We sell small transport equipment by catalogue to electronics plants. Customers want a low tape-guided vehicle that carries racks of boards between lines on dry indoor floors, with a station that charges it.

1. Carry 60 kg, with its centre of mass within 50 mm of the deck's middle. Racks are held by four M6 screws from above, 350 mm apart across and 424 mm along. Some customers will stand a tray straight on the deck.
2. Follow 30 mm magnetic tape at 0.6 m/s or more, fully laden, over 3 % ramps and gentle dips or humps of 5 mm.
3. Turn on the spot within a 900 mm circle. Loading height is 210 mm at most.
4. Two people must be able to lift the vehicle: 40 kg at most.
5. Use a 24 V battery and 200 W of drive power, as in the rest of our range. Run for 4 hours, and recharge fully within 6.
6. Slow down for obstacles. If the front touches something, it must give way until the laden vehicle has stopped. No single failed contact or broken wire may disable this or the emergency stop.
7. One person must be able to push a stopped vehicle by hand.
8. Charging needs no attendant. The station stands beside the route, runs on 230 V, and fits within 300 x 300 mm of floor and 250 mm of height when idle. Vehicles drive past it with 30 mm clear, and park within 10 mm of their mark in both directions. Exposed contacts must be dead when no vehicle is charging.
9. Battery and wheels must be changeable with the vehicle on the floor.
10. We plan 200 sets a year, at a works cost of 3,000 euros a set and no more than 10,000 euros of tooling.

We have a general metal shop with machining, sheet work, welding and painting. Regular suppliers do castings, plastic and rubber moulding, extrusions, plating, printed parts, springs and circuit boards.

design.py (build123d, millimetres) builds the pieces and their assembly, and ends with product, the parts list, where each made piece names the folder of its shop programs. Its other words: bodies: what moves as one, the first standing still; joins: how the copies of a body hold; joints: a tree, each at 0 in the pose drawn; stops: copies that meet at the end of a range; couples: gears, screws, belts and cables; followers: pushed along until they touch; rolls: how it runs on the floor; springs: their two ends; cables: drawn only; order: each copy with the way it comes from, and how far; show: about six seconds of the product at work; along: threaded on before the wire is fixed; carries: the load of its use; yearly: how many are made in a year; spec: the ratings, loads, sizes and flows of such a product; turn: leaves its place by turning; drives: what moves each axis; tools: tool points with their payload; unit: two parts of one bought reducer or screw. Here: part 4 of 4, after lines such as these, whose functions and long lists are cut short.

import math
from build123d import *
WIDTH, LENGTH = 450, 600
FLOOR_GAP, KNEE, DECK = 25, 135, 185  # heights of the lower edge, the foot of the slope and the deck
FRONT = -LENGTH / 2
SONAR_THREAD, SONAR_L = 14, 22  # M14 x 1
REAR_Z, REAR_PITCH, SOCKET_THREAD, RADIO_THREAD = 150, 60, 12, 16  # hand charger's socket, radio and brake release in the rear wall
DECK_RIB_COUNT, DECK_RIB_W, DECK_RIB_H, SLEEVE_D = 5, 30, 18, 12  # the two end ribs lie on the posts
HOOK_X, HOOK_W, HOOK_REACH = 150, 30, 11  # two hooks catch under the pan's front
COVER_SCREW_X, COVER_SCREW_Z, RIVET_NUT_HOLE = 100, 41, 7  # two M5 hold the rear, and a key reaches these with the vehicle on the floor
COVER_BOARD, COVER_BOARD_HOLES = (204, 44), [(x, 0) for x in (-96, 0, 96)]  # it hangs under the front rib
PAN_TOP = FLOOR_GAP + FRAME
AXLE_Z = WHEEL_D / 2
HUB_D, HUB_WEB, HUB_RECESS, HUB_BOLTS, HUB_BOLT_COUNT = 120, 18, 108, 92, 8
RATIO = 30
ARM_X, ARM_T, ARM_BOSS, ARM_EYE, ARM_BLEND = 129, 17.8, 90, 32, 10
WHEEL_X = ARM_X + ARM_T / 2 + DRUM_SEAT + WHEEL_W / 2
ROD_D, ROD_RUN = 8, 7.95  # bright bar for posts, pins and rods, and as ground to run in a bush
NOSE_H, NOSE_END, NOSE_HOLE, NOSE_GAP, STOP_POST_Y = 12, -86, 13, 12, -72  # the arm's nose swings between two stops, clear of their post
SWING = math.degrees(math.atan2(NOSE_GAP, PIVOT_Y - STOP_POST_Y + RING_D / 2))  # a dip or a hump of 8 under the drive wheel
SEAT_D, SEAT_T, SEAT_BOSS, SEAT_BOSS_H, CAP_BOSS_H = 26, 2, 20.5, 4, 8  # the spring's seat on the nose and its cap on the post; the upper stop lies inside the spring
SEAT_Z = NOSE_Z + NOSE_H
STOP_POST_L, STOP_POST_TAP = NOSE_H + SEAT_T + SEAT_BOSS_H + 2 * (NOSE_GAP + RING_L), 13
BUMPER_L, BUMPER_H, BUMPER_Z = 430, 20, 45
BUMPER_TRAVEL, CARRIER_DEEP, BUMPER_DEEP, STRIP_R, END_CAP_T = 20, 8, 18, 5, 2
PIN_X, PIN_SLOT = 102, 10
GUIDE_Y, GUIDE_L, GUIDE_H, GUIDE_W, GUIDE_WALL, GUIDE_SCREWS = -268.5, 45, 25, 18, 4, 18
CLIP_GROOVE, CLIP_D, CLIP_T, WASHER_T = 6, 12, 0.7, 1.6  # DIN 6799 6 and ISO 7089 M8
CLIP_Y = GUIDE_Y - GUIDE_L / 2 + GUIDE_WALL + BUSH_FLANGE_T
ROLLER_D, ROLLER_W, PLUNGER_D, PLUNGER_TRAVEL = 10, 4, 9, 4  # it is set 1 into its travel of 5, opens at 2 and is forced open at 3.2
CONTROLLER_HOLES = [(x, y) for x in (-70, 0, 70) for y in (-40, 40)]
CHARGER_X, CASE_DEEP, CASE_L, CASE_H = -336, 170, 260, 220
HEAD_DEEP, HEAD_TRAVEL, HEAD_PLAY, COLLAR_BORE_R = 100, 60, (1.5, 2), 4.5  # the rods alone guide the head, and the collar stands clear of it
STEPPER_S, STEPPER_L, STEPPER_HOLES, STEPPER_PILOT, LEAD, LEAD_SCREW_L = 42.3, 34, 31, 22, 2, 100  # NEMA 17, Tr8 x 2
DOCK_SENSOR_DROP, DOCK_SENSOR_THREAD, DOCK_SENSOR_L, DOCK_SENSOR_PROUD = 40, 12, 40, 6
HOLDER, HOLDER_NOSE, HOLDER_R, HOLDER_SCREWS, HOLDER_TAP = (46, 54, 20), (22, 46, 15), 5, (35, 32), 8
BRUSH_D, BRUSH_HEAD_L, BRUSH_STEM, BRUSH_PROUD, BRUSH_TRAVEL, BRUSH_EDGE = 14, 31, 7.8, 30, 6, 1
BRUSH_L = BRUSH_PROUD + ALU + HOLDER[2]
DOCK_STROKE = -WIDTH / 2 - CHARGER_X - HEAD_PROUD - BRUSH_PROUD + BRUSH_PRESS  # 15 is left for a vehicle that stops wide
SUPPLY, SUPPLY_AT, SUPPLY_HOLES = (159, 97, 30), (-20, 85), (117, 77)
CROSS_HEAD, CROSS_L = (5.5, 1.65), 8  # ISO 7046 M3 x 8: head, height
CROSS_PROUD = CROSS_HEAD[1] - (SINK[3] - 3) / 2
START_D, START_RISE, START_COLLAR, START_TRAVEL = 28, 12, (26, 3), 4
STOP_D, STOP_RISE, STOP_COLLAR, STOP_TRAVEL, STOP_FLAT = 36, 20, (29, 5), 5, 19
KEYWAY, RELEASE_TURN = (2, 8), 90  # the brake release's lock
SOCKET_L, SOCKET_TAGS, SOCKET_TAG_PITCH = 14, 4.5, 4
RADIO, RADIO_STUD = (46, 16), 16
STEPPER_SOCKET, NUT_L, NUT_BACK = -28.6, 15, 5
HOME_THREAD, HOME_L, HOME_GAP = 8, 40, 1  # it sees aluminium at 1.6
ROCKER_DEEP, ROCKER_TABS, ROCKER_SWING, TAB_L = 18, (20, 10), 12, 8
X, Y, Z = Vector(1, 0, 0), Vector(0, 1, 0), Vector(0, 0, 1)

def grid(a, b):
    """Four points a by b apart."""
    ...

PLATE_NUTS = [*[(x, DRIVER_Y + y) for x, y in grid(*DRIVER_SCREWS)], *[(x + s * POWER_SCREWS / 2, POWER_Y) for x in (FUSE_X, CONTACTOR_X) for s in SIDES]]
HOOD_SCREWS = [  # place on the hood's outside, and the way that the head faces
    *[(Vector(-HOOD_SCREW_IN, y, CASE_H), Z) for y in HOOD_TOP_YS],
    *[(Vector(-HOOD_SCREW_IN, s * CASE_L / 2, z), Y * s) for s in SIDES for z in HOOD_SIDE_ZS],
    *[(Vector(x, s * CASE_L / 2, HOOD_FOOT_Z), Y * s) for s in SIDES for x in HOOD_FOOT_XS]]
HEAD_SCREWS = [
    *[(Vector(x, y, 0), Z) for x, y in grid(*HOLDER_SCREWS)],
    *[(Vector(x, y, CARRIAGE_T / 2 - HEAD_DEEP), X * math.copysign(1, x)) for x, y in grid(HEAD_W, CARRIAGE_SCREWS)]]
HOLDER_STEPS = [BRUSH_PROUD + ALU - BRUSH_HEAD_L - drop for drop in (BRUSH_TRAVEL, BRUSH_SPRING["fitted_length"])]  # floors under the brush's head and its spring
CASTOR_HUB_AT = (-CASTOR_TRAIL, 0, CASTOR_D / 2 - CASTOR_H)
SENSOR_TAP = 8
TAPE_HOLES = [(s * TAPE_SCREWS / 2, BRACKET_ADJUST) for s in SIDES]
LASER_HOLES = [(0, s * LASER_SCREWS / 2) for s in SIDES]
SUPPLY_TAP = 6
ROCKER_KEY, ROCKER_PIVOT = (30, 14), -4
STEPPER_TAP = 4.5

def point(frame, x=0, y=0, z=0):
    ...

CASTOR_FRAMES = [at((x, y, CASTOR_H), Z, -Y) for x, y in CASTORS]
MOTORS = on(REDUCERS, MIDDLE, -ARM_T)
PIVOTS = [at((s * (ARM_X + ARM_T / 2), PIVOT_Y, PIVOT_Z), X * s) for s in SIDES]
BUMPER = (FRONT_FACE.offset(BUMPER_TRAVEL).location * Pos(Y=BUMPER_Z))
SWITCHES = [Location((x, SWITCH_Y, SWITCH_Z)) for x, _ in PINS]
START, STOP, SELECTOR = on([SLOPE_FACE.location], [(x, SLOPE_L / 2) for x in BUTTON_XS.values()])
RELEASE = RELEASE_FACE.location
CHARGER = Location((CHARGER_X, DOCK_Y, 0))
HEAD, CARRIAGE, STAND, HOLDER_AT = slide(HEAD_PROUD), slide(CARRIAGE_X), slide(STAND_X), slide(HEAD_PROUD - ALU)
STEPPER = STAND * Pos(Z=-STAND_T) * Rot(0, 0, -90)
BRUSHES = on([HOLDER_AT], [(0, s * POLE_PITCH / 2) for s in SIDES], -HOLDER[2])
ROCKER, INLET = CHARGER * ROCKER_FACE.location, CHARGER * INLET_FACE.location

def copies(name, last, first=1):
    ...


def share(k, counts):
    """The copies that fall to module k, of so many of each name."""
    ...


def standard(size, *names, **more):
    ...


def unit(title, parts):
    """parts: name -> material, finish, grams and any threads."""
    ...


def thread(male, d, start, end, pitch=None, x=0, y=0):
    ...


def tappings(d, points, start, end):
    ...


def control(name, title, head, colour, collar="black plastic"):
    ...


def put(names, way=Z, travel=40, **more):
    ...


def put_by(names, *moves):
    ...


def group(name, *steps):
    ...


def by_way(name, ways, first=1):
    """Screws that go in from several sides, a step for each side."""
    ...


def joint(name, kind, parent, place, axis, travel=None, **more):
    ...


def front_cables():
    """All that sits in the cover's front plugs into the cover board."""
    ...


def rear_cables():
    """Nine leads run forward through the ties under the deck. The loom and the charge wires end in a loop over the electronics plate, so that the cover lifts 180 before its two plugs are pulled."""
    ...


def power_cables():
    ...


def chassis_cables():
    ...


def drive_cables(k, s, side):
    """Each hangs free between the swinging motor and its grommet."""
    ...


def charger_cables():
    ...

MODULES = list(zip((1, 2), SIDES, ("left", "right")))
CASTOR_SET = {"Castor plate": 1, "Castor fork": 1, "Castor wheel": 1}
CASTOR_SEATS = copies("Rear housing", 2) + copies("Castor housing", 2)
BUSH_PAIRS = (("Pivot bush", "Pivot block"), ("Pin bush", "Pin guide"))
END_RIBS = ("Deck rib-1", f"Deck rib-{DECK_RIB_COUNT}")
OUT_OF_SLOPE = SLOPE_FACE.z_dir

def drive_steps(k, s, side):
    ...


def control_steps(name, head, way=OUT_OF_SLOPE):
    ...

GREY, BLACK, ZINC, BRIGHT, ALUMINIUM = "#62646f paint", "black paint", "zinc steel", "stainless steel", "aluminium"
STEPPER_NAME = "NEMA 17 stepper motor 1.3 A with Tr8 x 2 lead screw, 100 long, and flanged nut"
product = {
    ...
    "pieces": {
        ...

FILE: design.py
        **unit("flanged composite bush 16 x 18 x 12, flange 24", {"Pivot bush": ("mild steel strip with sintered bronze and PTFE lining", "tin-plated steel", 6.4)}),
        **unit("flanged plain bush 8 x 10 x 5.5, flange 15, plastic", {"Pin bush": ("pa6", "grey plastic", 0.4), "Carriage bush": ("pa6", "grey plastic", 0.4)}),
        **unit("compact safety limit switch 30 x 16, roller plunger, 7 N, 2 NC with positive opening to IEC 60947-5-1 annex K, 24 V 2 A, with lead", {
            "Bumper switch": ("pbt", "red plastic", 38), "Switch plunger": ("stainless steel 304", BRIGHT, 10)}),
        **unit("magnetic tape sensor 24 V, CAN, 182 x 40 x 21.5, IP54", {"Tape sensor": (ALUMINIUM, BLACK, 190, *tappings(4, TAPE_HOLES, 0, SENSOR_TAP))}),
        **unit("laser obstacle sensor 24 V, CAN, 1.2 m, with a contact that is closed while its near zone is clear", {"Laser sensor": ("ABS", "#0c0c0c plastic", 90, *tappings(4, LASER_HOLES, 0, SENSOR_TAP))}),
        **unit("RFID card reader 24 V, CAN, 13.56 MHz, 82 x 82 x 36.5, IP54", {"Card reader": ("ABS", "black plastic", 210)}),
        **unit("ultrasonic range sensor 5 V, 40 kHz, M14 x 1, with lock nut", {
            "Ultrasonic sensor": ("ABS", "#1c1c20 plastic", 9, thread(True, SONAR_THREAD, 0, -SONAR_L, 1)), "Sensor nut": ("pa6", "black plastic", 1, thread(False, SONAR_THREAD, 0, 4, 1))}),
        **unit("lithium-ion battery pack 24 V 20 Ah, 6S8P, with common-port protection board and thermistor", {"Battery": ("lithium-ion cells in ABS", "blue plastic", 3400)}),
        **unit("two-channel brushless motor driver 18 to 30 V, 13.8 A a channel, CAN, with enable input", {"Motor driver": (ALUMINIUM, BLACK, 750)}),
        **unit("two-way fuse holder with a 30 A and a 10 A fuse, 32 V", {"Fuse holder": ("pa6", "black plastic", 45)}),
        **unit("DC contactor 40 A, 24 V 2 W coil, with mirror contact", {"Contactor": ("pbt", "grey plastic", 110)}),
        **unit("two-channel safety relay 24 V 2 W, 2 NO 6 A, cross-fault detection, monitored reset, drops in 20 ms, PL e", {"Safety relay": ("pa6", "yellow plastic", 130)}),
        **unit("radio modem 2.4 GHz with aerial, 24 V, CAN, M16 x 1.5, with nut", {
            "Radio": ("ABS", "black plastic", 40, thread(True, RADIO_THREAD, 0, -RADIO_STUD, 1.5)), "Radio nut": ("pa6", "black plastic", 1.5, thread(False, RADIO_THREAD, 0, 5, 1.5))}),
        **unit("coaxial retro-reflective photoelectric switch M12 x 1, 0 to 0.5 m, NPN, 24 V, with two nuts", {
            "Dock sensor": ("brass", "nickel", 18, thread(True, DOCK_SENSOR_THREAD, DOCK_SENSOR_PROUD, DOCK_SENSOR_PROUD - DOCK_SENSOR_L, 1)),
            "Dock nut": ("brass", "nickel", 4, thread(False, DOCK_SENSOR_THREAD, 0, 4, 1))}),
        **unit("ultrasonic proximity switch M12 x 1, 15 to 120 mm, window mode, PNP, 24 V, with two nuts", {
            "Head sensor": ("brass", "nickel", 18, thread(True, DOCK_SENSOR_THREAD, DOCK_SENSOR_PROUD, DOCK_SENSOR_PROUD - DOCK_SENSOR_L, 1)),
            "Head sensor nut": ("brass", "nickel", 4, thread(False, DOCK_SENSOR_THREAD, 0, 4, 1))}),
        **unit("self-adhesive prismatic reflector 40 x 20 x 3", {"Reflector": ("acrylic", "white plastic", 2.5)}),
        **unit("piezo sounder 24 V 10 mA, 22 mm", {"Sounder": ("ABS", "black plastic", 5)}),
        **unit("open rubber grommet, bore 24, for a 30 mm hole in 2 mm sheet", {"Grommet": ("rubber", "black rubber", 4.2)}),
        **unit("open rubber grommet, bore 5, for a 7 mm hole in 1.5 mm sheet", {"Bumper grommet": ("rubber", "black rubber", 0.2)}),
        **unit("large washer ISO7093 M3, 9 x 0.8, zinc steel", {"Grommet washer": (ZINC, ZINC, 0.35)}),
        **unit("self-adhesive cable tie mount 19 x 19, with 2.5 mm tie", {name: ("pa6", "white plastic", 0.9) for name in ("Tie mount", "Loom tie")}),
        **unit("spring lock washer M4, DIN 127 B, 4.1 x 7.6 x 0.9", {name: ("spring steel", ZINC, 0.19) for name in ("Earth washer", "Contact washer")}),
        **control("Start", "industrial push button 22 mm, momentary, 28 mm mushroom, 1 NO, 10 A", "head", "#35d184 plastic"),
        **control("Stop", "emergency stop button 22 mm, 36 mm head, twist release, 3 NC, 10 A", "head", "#e23a3f plastic"),
        **control("Selector", "panel selector switch 22 mm, 2 positions, maintained, 1 NO, 10 A", "handle", "black plastic", "chrome"),
        **control("Release", "panel key switch 22 mm, 2 positions, spring return, 1 NO and 2 NC, 10 A", "barrel", "nickel", "chrome"),
        **unit("DC charging socket 5.5 x 2.5, M12 x 1, 30 V 5 A, with nut", {
            "Charge socket": ("pa6", "black plastic", 2.6, thread(True, SOCKET_THREAD, 0, -SOCKET_L, 1)), "Socket nut": ("brass", "nickel", 2, thread(False, SOCKET_THREAD, 0, 4.3, 1))}),
        **unit("insulated ring terminal for M4 and 1.5 mm2", {name: ("copper, tinned", "tin", 0.8) for name in ("Contact terminal", "Brush terminal", "Earth terminal")}),
        **unit("large washer ISO7093 M4, 12 x 1, zinc steel", {name: (ZINC, ZINC, 0.8) for name in ("Rod washer", "Brush washer")}),
        **unit(STEPPER_NAME, {
            "Stepper": ("aluminium and laminated steel", BLACK, 214, *tappings(3, grid(STEPPER_HOLES, STEPPER_HOLES), 0, -STEPPER_TAP)),
            "Lead screw": ("stainless steel 304", BRIGHT, 35, thread(True, ROD_D, 3, LEAD_SCREW_L, LEAD)),
            "Lead nut": ("brass", "brass", 14, thread(False, ROD_D, -NUT_BACK, NUT_L - NUT_BACK, LEAD))}),
        **unit("inductive proximity switch M8 x 1, 4 mm range, NPN, 24 V, with two nuts", {
            "Home switch": ("brass", "nickel", 12, thread(True, HOME_THREAD, 0, -HOME_L, 1)), "Home nut": ("brass", "nickel", 3, thread(False, HOME_THREAD, 0, 4, 1))}),
        **unit("enclosed lithium charger power supply 230 V to 25.2 V 5 A, 126 W", {"Supply": (ALUMINIUM, ALUMINIUM, 480, *tappings(3, grid(*SUPPLY_HOLES), 0, -SUPPLY_TAP))}),
        **unit("IEC appliance inlet C14, 10 A, with fuse, snap-in, 1.5 mm panel", {"Mains inlet": ("pa6", "black plastic", 17)}),
        **unit("two-pole rocker switch 250 V 16 A, snap-in, 34 x 18", {"Rocker body": ("pa6", "black plastic", 10), "Rocker key": ("pa6", "black plastic", 2)}),
        **unit("countersunk screw ISO 7046 M3 x 8, black", {name: ("steel", "blackened steel", 0.45, thread(True, 3, CROSS_PROUD - CROSS_HEAD[1], CROSS_PROUD - CROSS_L)) for name in ("Hood screw", "Head screw")}),
        **standard("ISO7380 M4x10", "Guide screw"), **standard("ISO7380 M5x20", "Spring screw"),
        **standard("ISO7380 M4x8", "Sensor screw", "Bracket screw", "Reader screw", "Relay screw", "Strap screw", "Plate screw", "Unit screw", "Rod end screw", "Brush screw"),
        **standard("ISO7380 M3x6", "Controller screw", "Cover board screw", "Supply screw", "Charger board screw"),
        **standard("ISO7380 M3x8", "Pin screw", "Contact block screw", "Light screw", "Collar screw"), **standard("ISO7380 M4x25", "Switch screw"), **standard("ISO7380 M4x12", "Rod screw", "Reader bolt"),
        **standard("ISO7380 M5x12", "Post screw"), **standard("ISO7380 M5x16", "Cover screw"), **standard("ISO7380 M6x16", "Block screw"), **standard("ISO7380 M8x20", "Pivot screw"),
        **standard("ISO4762 M3x10", "Lead nut screw"), **standard("ISO4762 M3x16", "Stepper screw"), **standard("ISO4762 M5x20", "Motor screw"), **standard("ISO4762 M5x25", "Hub screw"),
        **standard("ISO4762 M5x30", "Reducer screw"), **standard("ISO4762 M6x10", "Castor screw"), **standard("ISO10642 M4x16", "Contact screw"),
        **standard("ISO4032 M4", "Contact nut", "Earth nut"), **standard("ISO10511 M4", "Reader nut", "Switch nut"), **standard("ISO7089 M8", "Pin washer"), **standard("DIN6799 6", "Pin clip"),
        **standard("CLINCH M4", "Plate nut", "Wall nut"), **standard("CLINCH M6", "Castor nut"), **standard("STUD M4x12", "Earth stud"),
        **standard("STANDOFF M3x10", "Controller standoff", "Cover standoff", "Charger standoff"), **standard("ISO2338 4x10", "Block dowel"),
        **standard("ISO10642 M4x12", "Wall screw"), **standard("ISO10642 M5x16", "Stand screw")},
    "bodies": {
        "chassis": ["Chassis pan-1"],
        **{f"{side} arm": share(k, {"Swing arm": 1, "Pivot shaft": 1, "Pivot washer": 2, "Pivot screw": 2, "Motor stator": 1, "Motor brake": 1, "Motor encoder": 1, "Motor screw": 4, "Reducer carrier": 1,
                                    "Bearing inner ring": 2, "Reducer screw": 4, "Spring seat": 1}) for k, s, side in MODULES},
        **{f"{side} wheel": share(k, {"Reducer drum": 1, "Bearing outer ring": 2, "Reducer seal": 1, "Wheel hub": 1, "Wheel tread": 1, "Hub screw": HUB_BOLT_COUNT}) for k, s, side in MODULES},
        **{f"{side} rotor": [f"Motor rotor-{k}", f"Reducer sun-{k}"] for k, s, side in MODULES},
        **{f"{side} plunger": [f"Switch plunger-{k}"] for k, s, side in MODULES},
        **{f"swivel {k}": [f"Castor fork-{k}"] for k in range(1, 5)}, **{f"castor {k}": [f"Castor wheel-{k}"] for k in range(1, 5)},
        "bumper": ["Bumper carrier-1", "Bumper strip-1", *share(1, {"Bumper cap": 2, "Bumper pin": 2, "Bumper grommet": 2, "Grommet washer": 2, "Pin screw": 2, "Pin clip": 2, "Pin washer": 2})],
        "start": ["Start head-1"], "stop": ["Stop head-1"], "selector": ["Selector handle-1"], "release": ["Release barrel-1"],
        "charger": ["Stop ring-5", "Stop ring-6", *share(1, {
            "Charger base": 1, "Charger hood": 1, "Hood screw": len(HOOD_SCREWS), "Hood nut": len(HOOD_SCREWS), "Sole plate": 1, "Collar": 1, "Collar screw": 4, "Motor stand": 1, "Stand screw": 2, "Stepper": 1, "Stepper screw": 4,
            "Guide rod": 2, "Rod screw": 2, "Rod washer": 2, "Rod end screw": 2, "Home switch": 1, "Home nut": 2, "Supply bracket": 1, "Wall nut": 2, "Wall screw": 2, "Supply": 1, "Supply screw": 4,
            "Charger standoff": 4, "Charger board": 1, "Charger board screw": 4, "Earth stud": 5, "Earth terminal": 5, "Earth washer": 5, "Earth nut": 5, "Mains inlet": 1, "Rocker body": 1})],
        "head": ["Earth stud-6", "Earth terminal-6", "Earth washer-6", "Earth nut-6", *share(1, {
            "Head": 1, "Dock sensor": 1, "Dock nut": 2, "Tie mount": 2, "Head screw": len(HEAD_SCREWS), "Carriage": 1, "Carriage bush": 4, "Lead nut": 1, "Lead nut screw": 4, "Brush holder": 1, "Brush spring": 2})],
        **{f"brush {k}": share(k, {"Brush": 1, "Brush washer": 1, "Brush terminal": 1, "Brush screw": 1}) for k in (1, 2)},
        "lead screw": ["Lead screw-1"], "rocker": ["Rocker key-1"]},
    # Every screw in the drive modules, castors, bumper and charger's slide goes in with thread locker, which no join names
    "joins": [
        *[[c, "Chassis pan-1", "weld"] for c in CASTOR_SEATS + copies("Cross rib", 2)],
        *[[f"Deck post-{k}", seat, "weld"] for k, seat in enumerate(CASTOR_SEATS, 1)],
        *[[c, "Cover-1", "weld"] for c in copies("Deck rib", DECK_RIB_COUNT)],
        *[[c, rib, "weld"] for k, rib in enumerate(END_RIBS, 1) for c in share(k, {"Rack sleeve": 2})],
        *[[c, seat, "press"] for k, seat in enumerate(CASTOR_SEATS, 1) for c in share(k, {"Castor nut": 4})],
        *[[c, f"Pivot block-{k}", "press"] for k in (1, 2) for c in share(k, {"Block dowel": 2})],
        *[[c, "Chassis pan-1", "crimp"] for c in copies("Rivet nut", 2)],
        *[[c, END_RIBS[0], "press"] for c in copies("Cover standoff", len(COVER_BOARD_HOLES))],
        *[[f"Loom tie-{k}", f"Deck rib-{k + 1}", "glue"] for k in range(1, DECK_RIB_COUNT)],
        *[[c, f"{seat}-{k}", "press"] for bush, seat in BUSH_PAIRS for k in (1, 2) for c in share(k, {bush: 2})],
        *[[c, "Carriage-1", "press"] for c in copies("Carriage bush", 4)],
        *[[c, "Electronics plate-1", "press"] for c in copies("Plate nut", len(PLATE_NUTS)) + copies("Controller standoff", len(CONTROLLER_HOLES))],
        *[[c, "Electronics plate-1", "snap"] for c in copies("Grommet", 3)],
        *[[c, "Bumper carrier-1", "snap"] for c in copies("Bumper grommet", 2)],
        *[[c, "Supply bracket-1", "press"] for c in copies("Charger standoff", 4) + copies("Wall nut", 2)],
        *[[c, "Charger base-1", "press"] for c in copies("Earth stud", 3) + copies("Hood nut", len(HOOD_SCREWS))],
        *[[c, "Charger hood-1", "snap"] for c in ("Mains inlet-1", "Rocker body-1")],
        *[[c, "Cover-1", "glue"] for c in ["Sounder-1", "Reflector-1", *copies("Light window", 2)]],
        *[[f"Wheel tread-{k}", f"Wheel hub-{k}", "overmould"] for k in (1, 2)],
        *[[f"Stop ring-{k}", seat, "press"] for k, seat in enumerate(2 * copies("Stop post", 2) + copies("Guide rod", 2), 1)],
        *[[c, "Charger hood-1", "press"] for c in copies("Earth stud", 5, 4)], ["Earth stud-6", "Head-1", "press"], *[[c, "Head-1", "glue"] for c in copies("Tie mount", 2)],
        ["Bumper strip-1", "Bumper carrier-1", "glue"], *[[c, "Bumper strip-1", "glue"] for c in copies("Bumper cap", 2)], ["Battery pad-1", "Battery strap-1", "glue"]],
    "joints": [
        *[j for k, s, side in MODULES for j in (
            joint(f"{side} arm", "hinge", "chassis", PIVOTS[k - 1].position, X, [-SWING, SWING], holds_by="load"),  # the floor holds it against its spring
            joint(f"{side} wheel", "hinge", f"{side} arm", (s * WHEEL_X, 0, AXLE_Z), X),
            joint(f"{side} rotor", "hinge", f"{side} arm", MOTORS[k - 1].position, X),
            joint(f"{side} plunger", "slide", "chassis", SWITCHES[k - 1].position, Z, [0, PLUNGER_TRAVEL]))],
        *[j for k, frame in enumerate(CASTOR_FRAMES, 1) for j in (
            joint(f"swivel {k}", "hinge", "chassis", frame.position, Z), joint(f"castor {k}", "hinge", f"swivel {k}", point(frame, *CASTOR_HUB_AT), X))],
        joint("bumper", "slide", "chassis", BUMPER.position, Y, [0, BUMPER_TRAVEL]),  # it also skews on its grommets, one pin going in alone
        joint("start", "slide", "chassis", START.position, -OUT_OF_SLOPE, [0, START_TRAVEL]),
        joint("stop", "slide", "chassis", STOP.position, -OUT_OF_SLOPE, [0, STOP_TRAVEL]),  # it latches, and a twist frees it
        joint("selector", "hinge", "chassis", SELECTOR.position, OUT_OF_SLOPE, [0, 90]),
        joint("release", "hinge", "chassis", RELEASE.position, Y, [0, RELEASE_TURN]),  # its own spring turns it back
        joint("charger", "slide", "chassis", CHARGER.position, Y, [0, LENGTH], loose=True),
        joint("head", "slide", "charger", CARRIAGE.position, X, [0, HEAD_TRAVEL]),
        joint("lead screw", "hinge", "charger", STEPPER.position, X),
        *[joint(f"brush {k}", "slide", "head", frame.position, -X, [0, BRUSH_TRAVEL]) for k, frame in enumerate(BRUSHES, 1)],
        joint("rocker", "hinge", "charger", point(ROCKER, z=ROCKER_PIVOT), -X, [0, ROCKER_SWING])],
    "stops": [
        *[{"joint": f"{side} arm", "at": a, "between": [f"{name}-{k}", f"Stop ring-{k + up}"]} for k, s, side in MODULES for a, name, up in ((SWING, "Swing arm", 0), (-SWING, "Spring seat", 2))],
        {"joint": "bumper", "at": 0, "between": ["Pin clip-1", "Pin bush-1"]}, {"joint": "bumper", "at": BUMPER_TRAVEL, "between": ["Bumper carrier-1", "Cover-1"]},
        {"joint": "head", "at": 0, "between": ["Carriage bush-1", "Stop ring-5"]}, {"joint": "head", "at": HEAD_TRAVEL, "between": ["Carriage bush-3", "Rod washer-1"]},
        *[{"joint": f"brush {k}", "at": a, "between": [f"{name}-{k}", "Brush holder-1"]} for k in (1, 2) for a, name in ((0, "Brush washer"), (BRUSH_TRAVEL, "Brush"))]],
    "couples": [
        *[{"follows": f"{side} rotor", "drive": f"{side} wheel", "ratio": -RATIO, "between": [f"Reducer sun-{k}", f"Reducer drum-{k}"], "unit": True} for k, s, side in MODULES],
        {"follows": "lead screw", "drive": "head", "ratio": -360 / LEAD, "between": ["Lead screw-1", "Lead nut-1"], "unit": True}],
    "followers": [
        *[{"joint": f"{side} plunger", "between": [f"Switch plunger-{k}", f"Bumper pin-{k}"], "toward": -1} for k, s, side in MODULES],
        *[{"joint": f"brush {k}", "between": [f"Brush-{k}", f"Contact plate-{k}"], "toward": -1} for k in (1, 2)]],
    "springs": [
        *[{"copy": f"Arm spring-{k}", "from": ["chassis", [s * ARM_X, STOP_POST_Y, PAN_TOP + STOP_POST_L + CAP_BOSS_H]], "to": [f"{side} arm", [s * ARM_X, STOP_POST_Y, SEAT_Z + SEAT_T]]} for k, s, side in MODULES],
        *[{"copy": f"Pin spring-{k}", "from": ["chassis", [s * PIN_X, 2 * GUIDE_Y - CLIP_Y, BUMPER_Z]], "to": ["bumper", [s * PIN_X, CLIP_Y + CLIP_T + WASHER_T, BUMPER_Z]]} for k, s, side in MODULES],
        *[{"copy": f"Brush spring-{k}", "from": ["head", list(point(frame, z=HOLDER[2] + HOLDER_STEPS[1]))], "to": [f"brush {k}", list(point(frame, z=BRUSH_L - BRUSH_HEAD_L))]}
          for k, frame in enumerate(BRUSHES, 1)]],
    "rolls": {"along": [0, -1, 0], "wheels": [*[[f"{side} wheel", f"Wheel tread-{k}"] for k, s, side in MODULES], *[[f"castor {k}", f"Castor wheel-{k}"] for k in range(1, 5)]]},

    "drives": [
        *[{"joint": f"{side} wheel", "by": [f"Motor stator-{k}", f"Motor rotor-{k}"], "rated": 8, "peak": 16, "speed": 600, "brake": True} for k, s, side in MODULES],
        {"joint": "head", "by": ["Stepper-1", "Lead screw-1"], "rated": 100, "peak": 120, "speed": 15, "brake": False}],
    "tools": [{"on": "Cover-1", "at": [0, 0, DECK], "payload_kg": 60}],
    "carries": [{"on": ["Cover-1"], "newtons": 600}],  # the deck's end ribs bear on the four posts
    # Rails: the battery gives 18 to 25.2 V, 24 V by name, to the two fuses. At 21 V the vehicle goes to recharge. It is charged through the same port, so its protection board watches every charge.
    #   Behind the 30 A fuse: drive rail, 27.6 A peak; contactor and motor driver, on 4 mm2 cores.
    #   Behind the 10 A fuse, on 1.5 mm2 cores: logic rail, 2 A, with a 3 A fuse on the controller and switched by the selector. From it come 5 V 1 A, 3.3 V 0.3 A,
    #     and a steady 24 V 2.5 A for the brakes, the contactor's coil and the safety relay.
    #   The charge path, 25.2 V 5 A, comes to that fuse from the side contacts and from the rear socket, each through a diode, so that neither is ever live from inside.
    # Left and right motor: motor driver, 4 x 1.5 mm2 (orange). Encoders: motor driver, screened (green). Brakes: controller's brake output (grey).
    # Safety relay (yellow): each of its two channels runs through a positive-opening contact of the stop button, of the brake release and of both bumper switches; nothing lies in its supply.
    #   One of its contacts feeds the contactor's coil and the brakes; the other enables the motor driver and precharges it through 47 ohm.
    #   It stays off until the start button resets it through the contactor's mirror contact.
    # Laser's near zone: its contact holds the controller's pause relay, which lies behind the safety relay, in the driver's enable and the brakes' feed. It latches nothing:
    #   2 s after the way is clear the vehicle sounds and goes on. The microcontroller checks the enable line against the range that the laser sends over CAN.
    #   Laser and ultrasonic sensors slow the vehicle to 0.15 m/s within 1 m of anything. From there the bumper stops it, laden, in 13 mm (2 to trip, 6 in the 40 ms of relay and brakes, 5 of skid against 180 N of grip and its springs),
    #   and has 20 of stroke and 8 of rubber.
    # Brake release, a key switch in the rear wall: only while it is held does it lift both brakes, so that the vehicle is pushed by hand; with a flat battery, on the hand charger.
    #   It drops the safety relay, and is fed through the stop button's third contact, so that the stop button always sets the brakes.
    # Four ultrasonic sensors, head sensor, two light boards, start and stop buttons, selector, sounder, brake release and radio: a keyed socket each on the cover board, and one loom to the controller.
    # Tape sensor, laser sensor, card reader and motor driver: logic rail and CAN from the controller, screened (grey).
    # Charger: 230 V 0.7 A from the fused inlet through the two-pole rocker to the supply, and earth to a stud of its own, and on to base, supply and head. The supply gives 25.2 V 5 A to the charger board,
    #   which drives the stepper, reads the home switch and the dock sensor, and feeds the brushes through its relay and a shunt.
    # Docking: the charger finds the vehicle's 4.7 kilohm across the brushes, also when that is off or flat, and only then closes its relay. To leave, the vehicle opens its charge relay;
    #   the current ends, and the charger opens its own and draws the head in. The vehicle drives off only while its head sensor finds the head's face 50 to 85 mm away (65 when it is in, 20 when docked):
    #   after a mains cut, with a stalled head or with a broken lead it stays, and calls by radio. The charger draws its head in whenever it is switched on.
    "cables": [*power_cables(), *front_cables(), *rear_cables(), *chassis_cables(), *[c for module in MODULES for c in drive_cables(*module)], *charger_cables()],
    "order": [
        put("Chassis pan-1"), put(CASTOR_SEATS), put(copies("Deck post", 4)), put(copies("Cross rib", 2), Z, 100),
        put(copies("Castor nut", 16)), put(copies("Rivet nut", 2), Y),
        put(copies("Stop post", 2)), put(copies("Post screw", 2), -Z), put(copies("Stop ring", 2), Z, 80),
        *[step for module in MODULES for step in drive_steps(*module)],
        put(copies("Spring seat", 2)), put(copies("Stop ring", 4, 3)), put(copies("Arm spring", 2)), put(copies("Spring cap", 2)), put(copies("Spring screw", 2)),
        *[put(share(k, CASTOR_SET), -Z, 80) for k in range(1, 5)], put(copies("Castor screw", 16), -Z, 80),
        group("reader", put("Reader plate-1"), put("Card reader-1"), put(copies("Reader bolt", 2), -Z), put(copies("Reader nut", 2))),
        put_by("@reader", Z * 10, -Y * 15, Z * 100), put(copies("Reader screw", 4)), put("Safety relay-1", Z, 100), put(copies("Relay screw", 2)),
        *[step for k in (1, 2) for step in (
            group(f"guide {k}", put(f"Pin guide-{k}"), put_by(f"Pin bush-{2 * k - 1}", Y * 6, Z * 30), put_by(f"Pin bush-{2 * k}", -Y * 6, Z * 30)),
            group(f"switch {k}", put(f"Switch bracket-{k}"), put([f"Bumper switch-{k}", f"Switch plunger-{k}"], Y), put(share(k, {"Switch screw": 2}), -Y), put(share(k, {"Switch nut": 2}), Y)),
            put(f"@switch {k}"), put_by(f"@guide {k}", Z * 10, -Y * 2, Z * 80))],
        put(copies("Guide screw", 4)), put(copies("Pin spring", 2)), put(copies("Pin washer", 2)),
        group("bumper", put("Bumper carrier-1"), put(copies("Bumper grommet", 2), -Y), put(copies("Bumper pin", 2), Y), put(copies("Grommet washer", 2), -Y),
              put(copies("Pin screw", 2), -Y), put("Bumper strip-1", -Y), put("Bumper cap-1", X), put("Bumper cap-2", -X)),
        put("@bumper", -Y, 100), put(copies("Pin clip", 2)),
        group("sensors", put("Sensor bracket-1"), put("Tape sensor-1", -Y), put("Laser sensor-1", -Y), put(copies("Sensor screw", 4), Y)),
        put("@sensors", Z, 80), put(copies("Bracket screw", 2)),
        group("electronics", put("Electronics plate-1"), put(copies("Plate nut", len(PLATE_NUTS)), -Z), put(copies("Controller standoff", len(CONTROLLER_HOLES)), -Z), put(copies("Grommet", 3)),
              put(["Motor driver-1", "Fuse holder-1", "Contactor-1"]), put(copies("Unit screw", len(PLATE_NUTS))), put("Controller board-1"), put(copies("Controller screw", len(CONTROLLER_HOLES)))),
        put("@electronics", Z, 100), put(copies("Plate screw", 4)),
        put("Battery tray-1", Z, 160), put("Battery-1", Z, 160), group("strap", put("Battery strap-1"), put("Battery pad-1", -Z, 90)), put("@strap", Z, 160), put(copies("Strap screw", 4)),
        group("contacts", put("Contact block-1"), put(copies("Contact plate", 2), -X), put(copies("Contact screw", 4), -X), put(copies("Contact terminal", 2), X),
              put(copies("Contact washer", 2), X), put(copies("Contact nut", 4), X)),
        group("front rib", put(END_RIBS[0]), put(copies("Rack sleeve", 2)), put(copies("Cover standoff", len(COVER_BOARD_HOLES)))),
        group("rear rib", put(END_RIBS[1]), put(copies("Rack sleeve", 4, 3))),
        group("cover", put("Cover-1"), put("@front rib", -Z, 190), put("@rear rib", -Z, 190), put(copies("Deck rib", DECK_RIB_COUNT - 1, 2), -Z, 170), put(copies("Loom tie", DECK_RIB_COUNT - 1), -Z),
              put(copies("Ultrasonic sensor", 4), -Y), put(copies("Sensor nut", 4), Y), put(copies("Light window", 2), Y), put(copies("Light board", 2), Y), put(copies("Light screw", 4), Y),
              put("Sounder-1", -OUT_OF_SLOPE, 20), *control_steps("Start", "head"), *control_steps("Stop", "head"), *control_steps("Selector", "handle"), *control_steps("Release", "barrel", Y),
              put("Head sensor-1", X), put("Head sensor nut-1", -X), put("Head sensor nut-2", X),
              put("Charge socket-1", Y), put("Socket nut-1", -Y), put("Radio-1", Y), put("Radio nut-1", -Y), put("@contacts", X), put(copies("Contact block screw", 4), -X), put("Reflector-1", -X),
              put("Cover board-1", -Z), put(copies("Cover board screw", len(COVER_BOARD_HOLES)), -Z)),
        # The cover comes down nose first, is pushed back until its hooks are under the pan, and is let down at the rear.
        {**put_by("@cover", -Y * HOOK_REACH, Z * 200), "turn": {"at": [0, FRONT + HOOK_REACH, COVER_SCREW_Z], "axis": list(X), "angle": 4}}, put(copies("Cover screw", 2), Y),
        group("head", put("Head-1"), put("Earth stud-6", -Z), *[put_by(f"Earth {name}-6", Z * 15, -X * 70) for name in ("terminal", "washer", "nut")],
              put_by("Tie mount-1", -Z * 5, -X * 40), put_by("Tie mount-2", Z * 5, -X * 40),
              put("Dock sensor-1", X, 60), put("Dock nut-1", X), put("Dock nut-2", -X, 110), put("Brush holder-1", -X, 120), put(copies("Head screw", 4), X),
              put(copies("Brush spring", 2), X), put(copies("Brush", 2), X, 60), put(copies("Brush washer", 2), -X, 90), put(copies("Brush terminal", 2), -X, 90), put(copies("Brush screw", 2), -X, 90)),
        group("carriage", put("Carriage-1"), put(copies("Carriage bush", 2), -X), put(copies("Carriage bush", 4, 3), X), put("Lead nut-1", -X), put(copies("Lead nut screw", 4), -X)),
        group("slide", put("Motor stand-1"), put(["Stepper-1", "Lead screw-1"], -X, 110), put(copies("Stepper screw", 4), X), put(copies("Guide rod", 2), X), put(copies("Rod screw", 2), -X),
              put("Home switch-1", -X), put("Home nut-1", -X), put("Home nut-2", X), put(copies("Stop ring", 6, 5), X, 110), put("@carriage", X, 100), put(copies("Rod washer", 2), X), put(copies("Rod end screw", 2), X),
              put("@head", X, 110), *by_way("Head screw", [Y * way.X for _, way in HEAD_SCREWS[4:]], 5)),
        group("supply", put("Supply bracket-1"), put(copies("Wall nut", 2)), put(copies("Charger standoff", 4), -X), put("Supply-1", -X), put(copies("Supply screw", 4), X),
              put("Charger board-1", X), put(copies("Charger board screw", 4), X)),
        group("hood", put("Charger hood-1"), put(copies("Earth stud", 5, 4), -X), *[put(copies(f"Earth {name}", 5, 4), X) for name in ("terminal", "washer", "nut")],
              put("Mains inlet-1", -X), put(["Rocker body-1", "Rocker key-1"])),
        group("charger", put("Charger base-1"), *by_way("Hood nut", [-way for _, way in HOOD_SCREWS]), put(copies("Earth stud", 3), -Z), put("Sole plate-1", -Z), put("Collar-1", X), put(copies("Collar screw", 4), -X),
              put("@slide", -X, 240), put(copies("Stand screw", 2), -Z), put("@supply", -X, 80), put(copies("Wall screw", 2), -Z),
              *[put(copies(f"Earth {name}", 3)) for name in ("terminal", "washer", "nut")], put("@hood", -X, 180), *by_way("Hood screw", [way for _, way in HOOD_SCREWS])),
        put("@charger", -X, 100)],
    "show": [
        {"move": {"head": DOCK_STROKE}, "seconds": 1.2}, {"light": True, "seconds": 0.5}, {"move": {"head": 0}, "seconds": 1},
        {"move": {"start": START_TRAVEL}, "seconds": 0.2}, {"move": {"start": 0}, "seconds": 0.2},
        {"move": {"roll": LENGTH, "charger": LENGTH}, "seconds": 1.6}, {"move": {"bumper": BUMPER_TRAVEL}, "seconds": 0.3}, {"move": {"bumper": 0}, "seconds": 0.3},
        {"move": {"roll": 0, "charger": 0}, "seconds": 1.6}],
    "spec": {
        "grams": 39000,
        "size": [WIDTH / 2 - CHARGER_X + CASE_DEEP, None, CASE_H], "volts": 24, "watts": 200,  # the vehicle's; the charger takes 230 V
        "mates": [["Deck post-1", "M6"], ["Motor stand-1", "NEMA 17"]]},
}
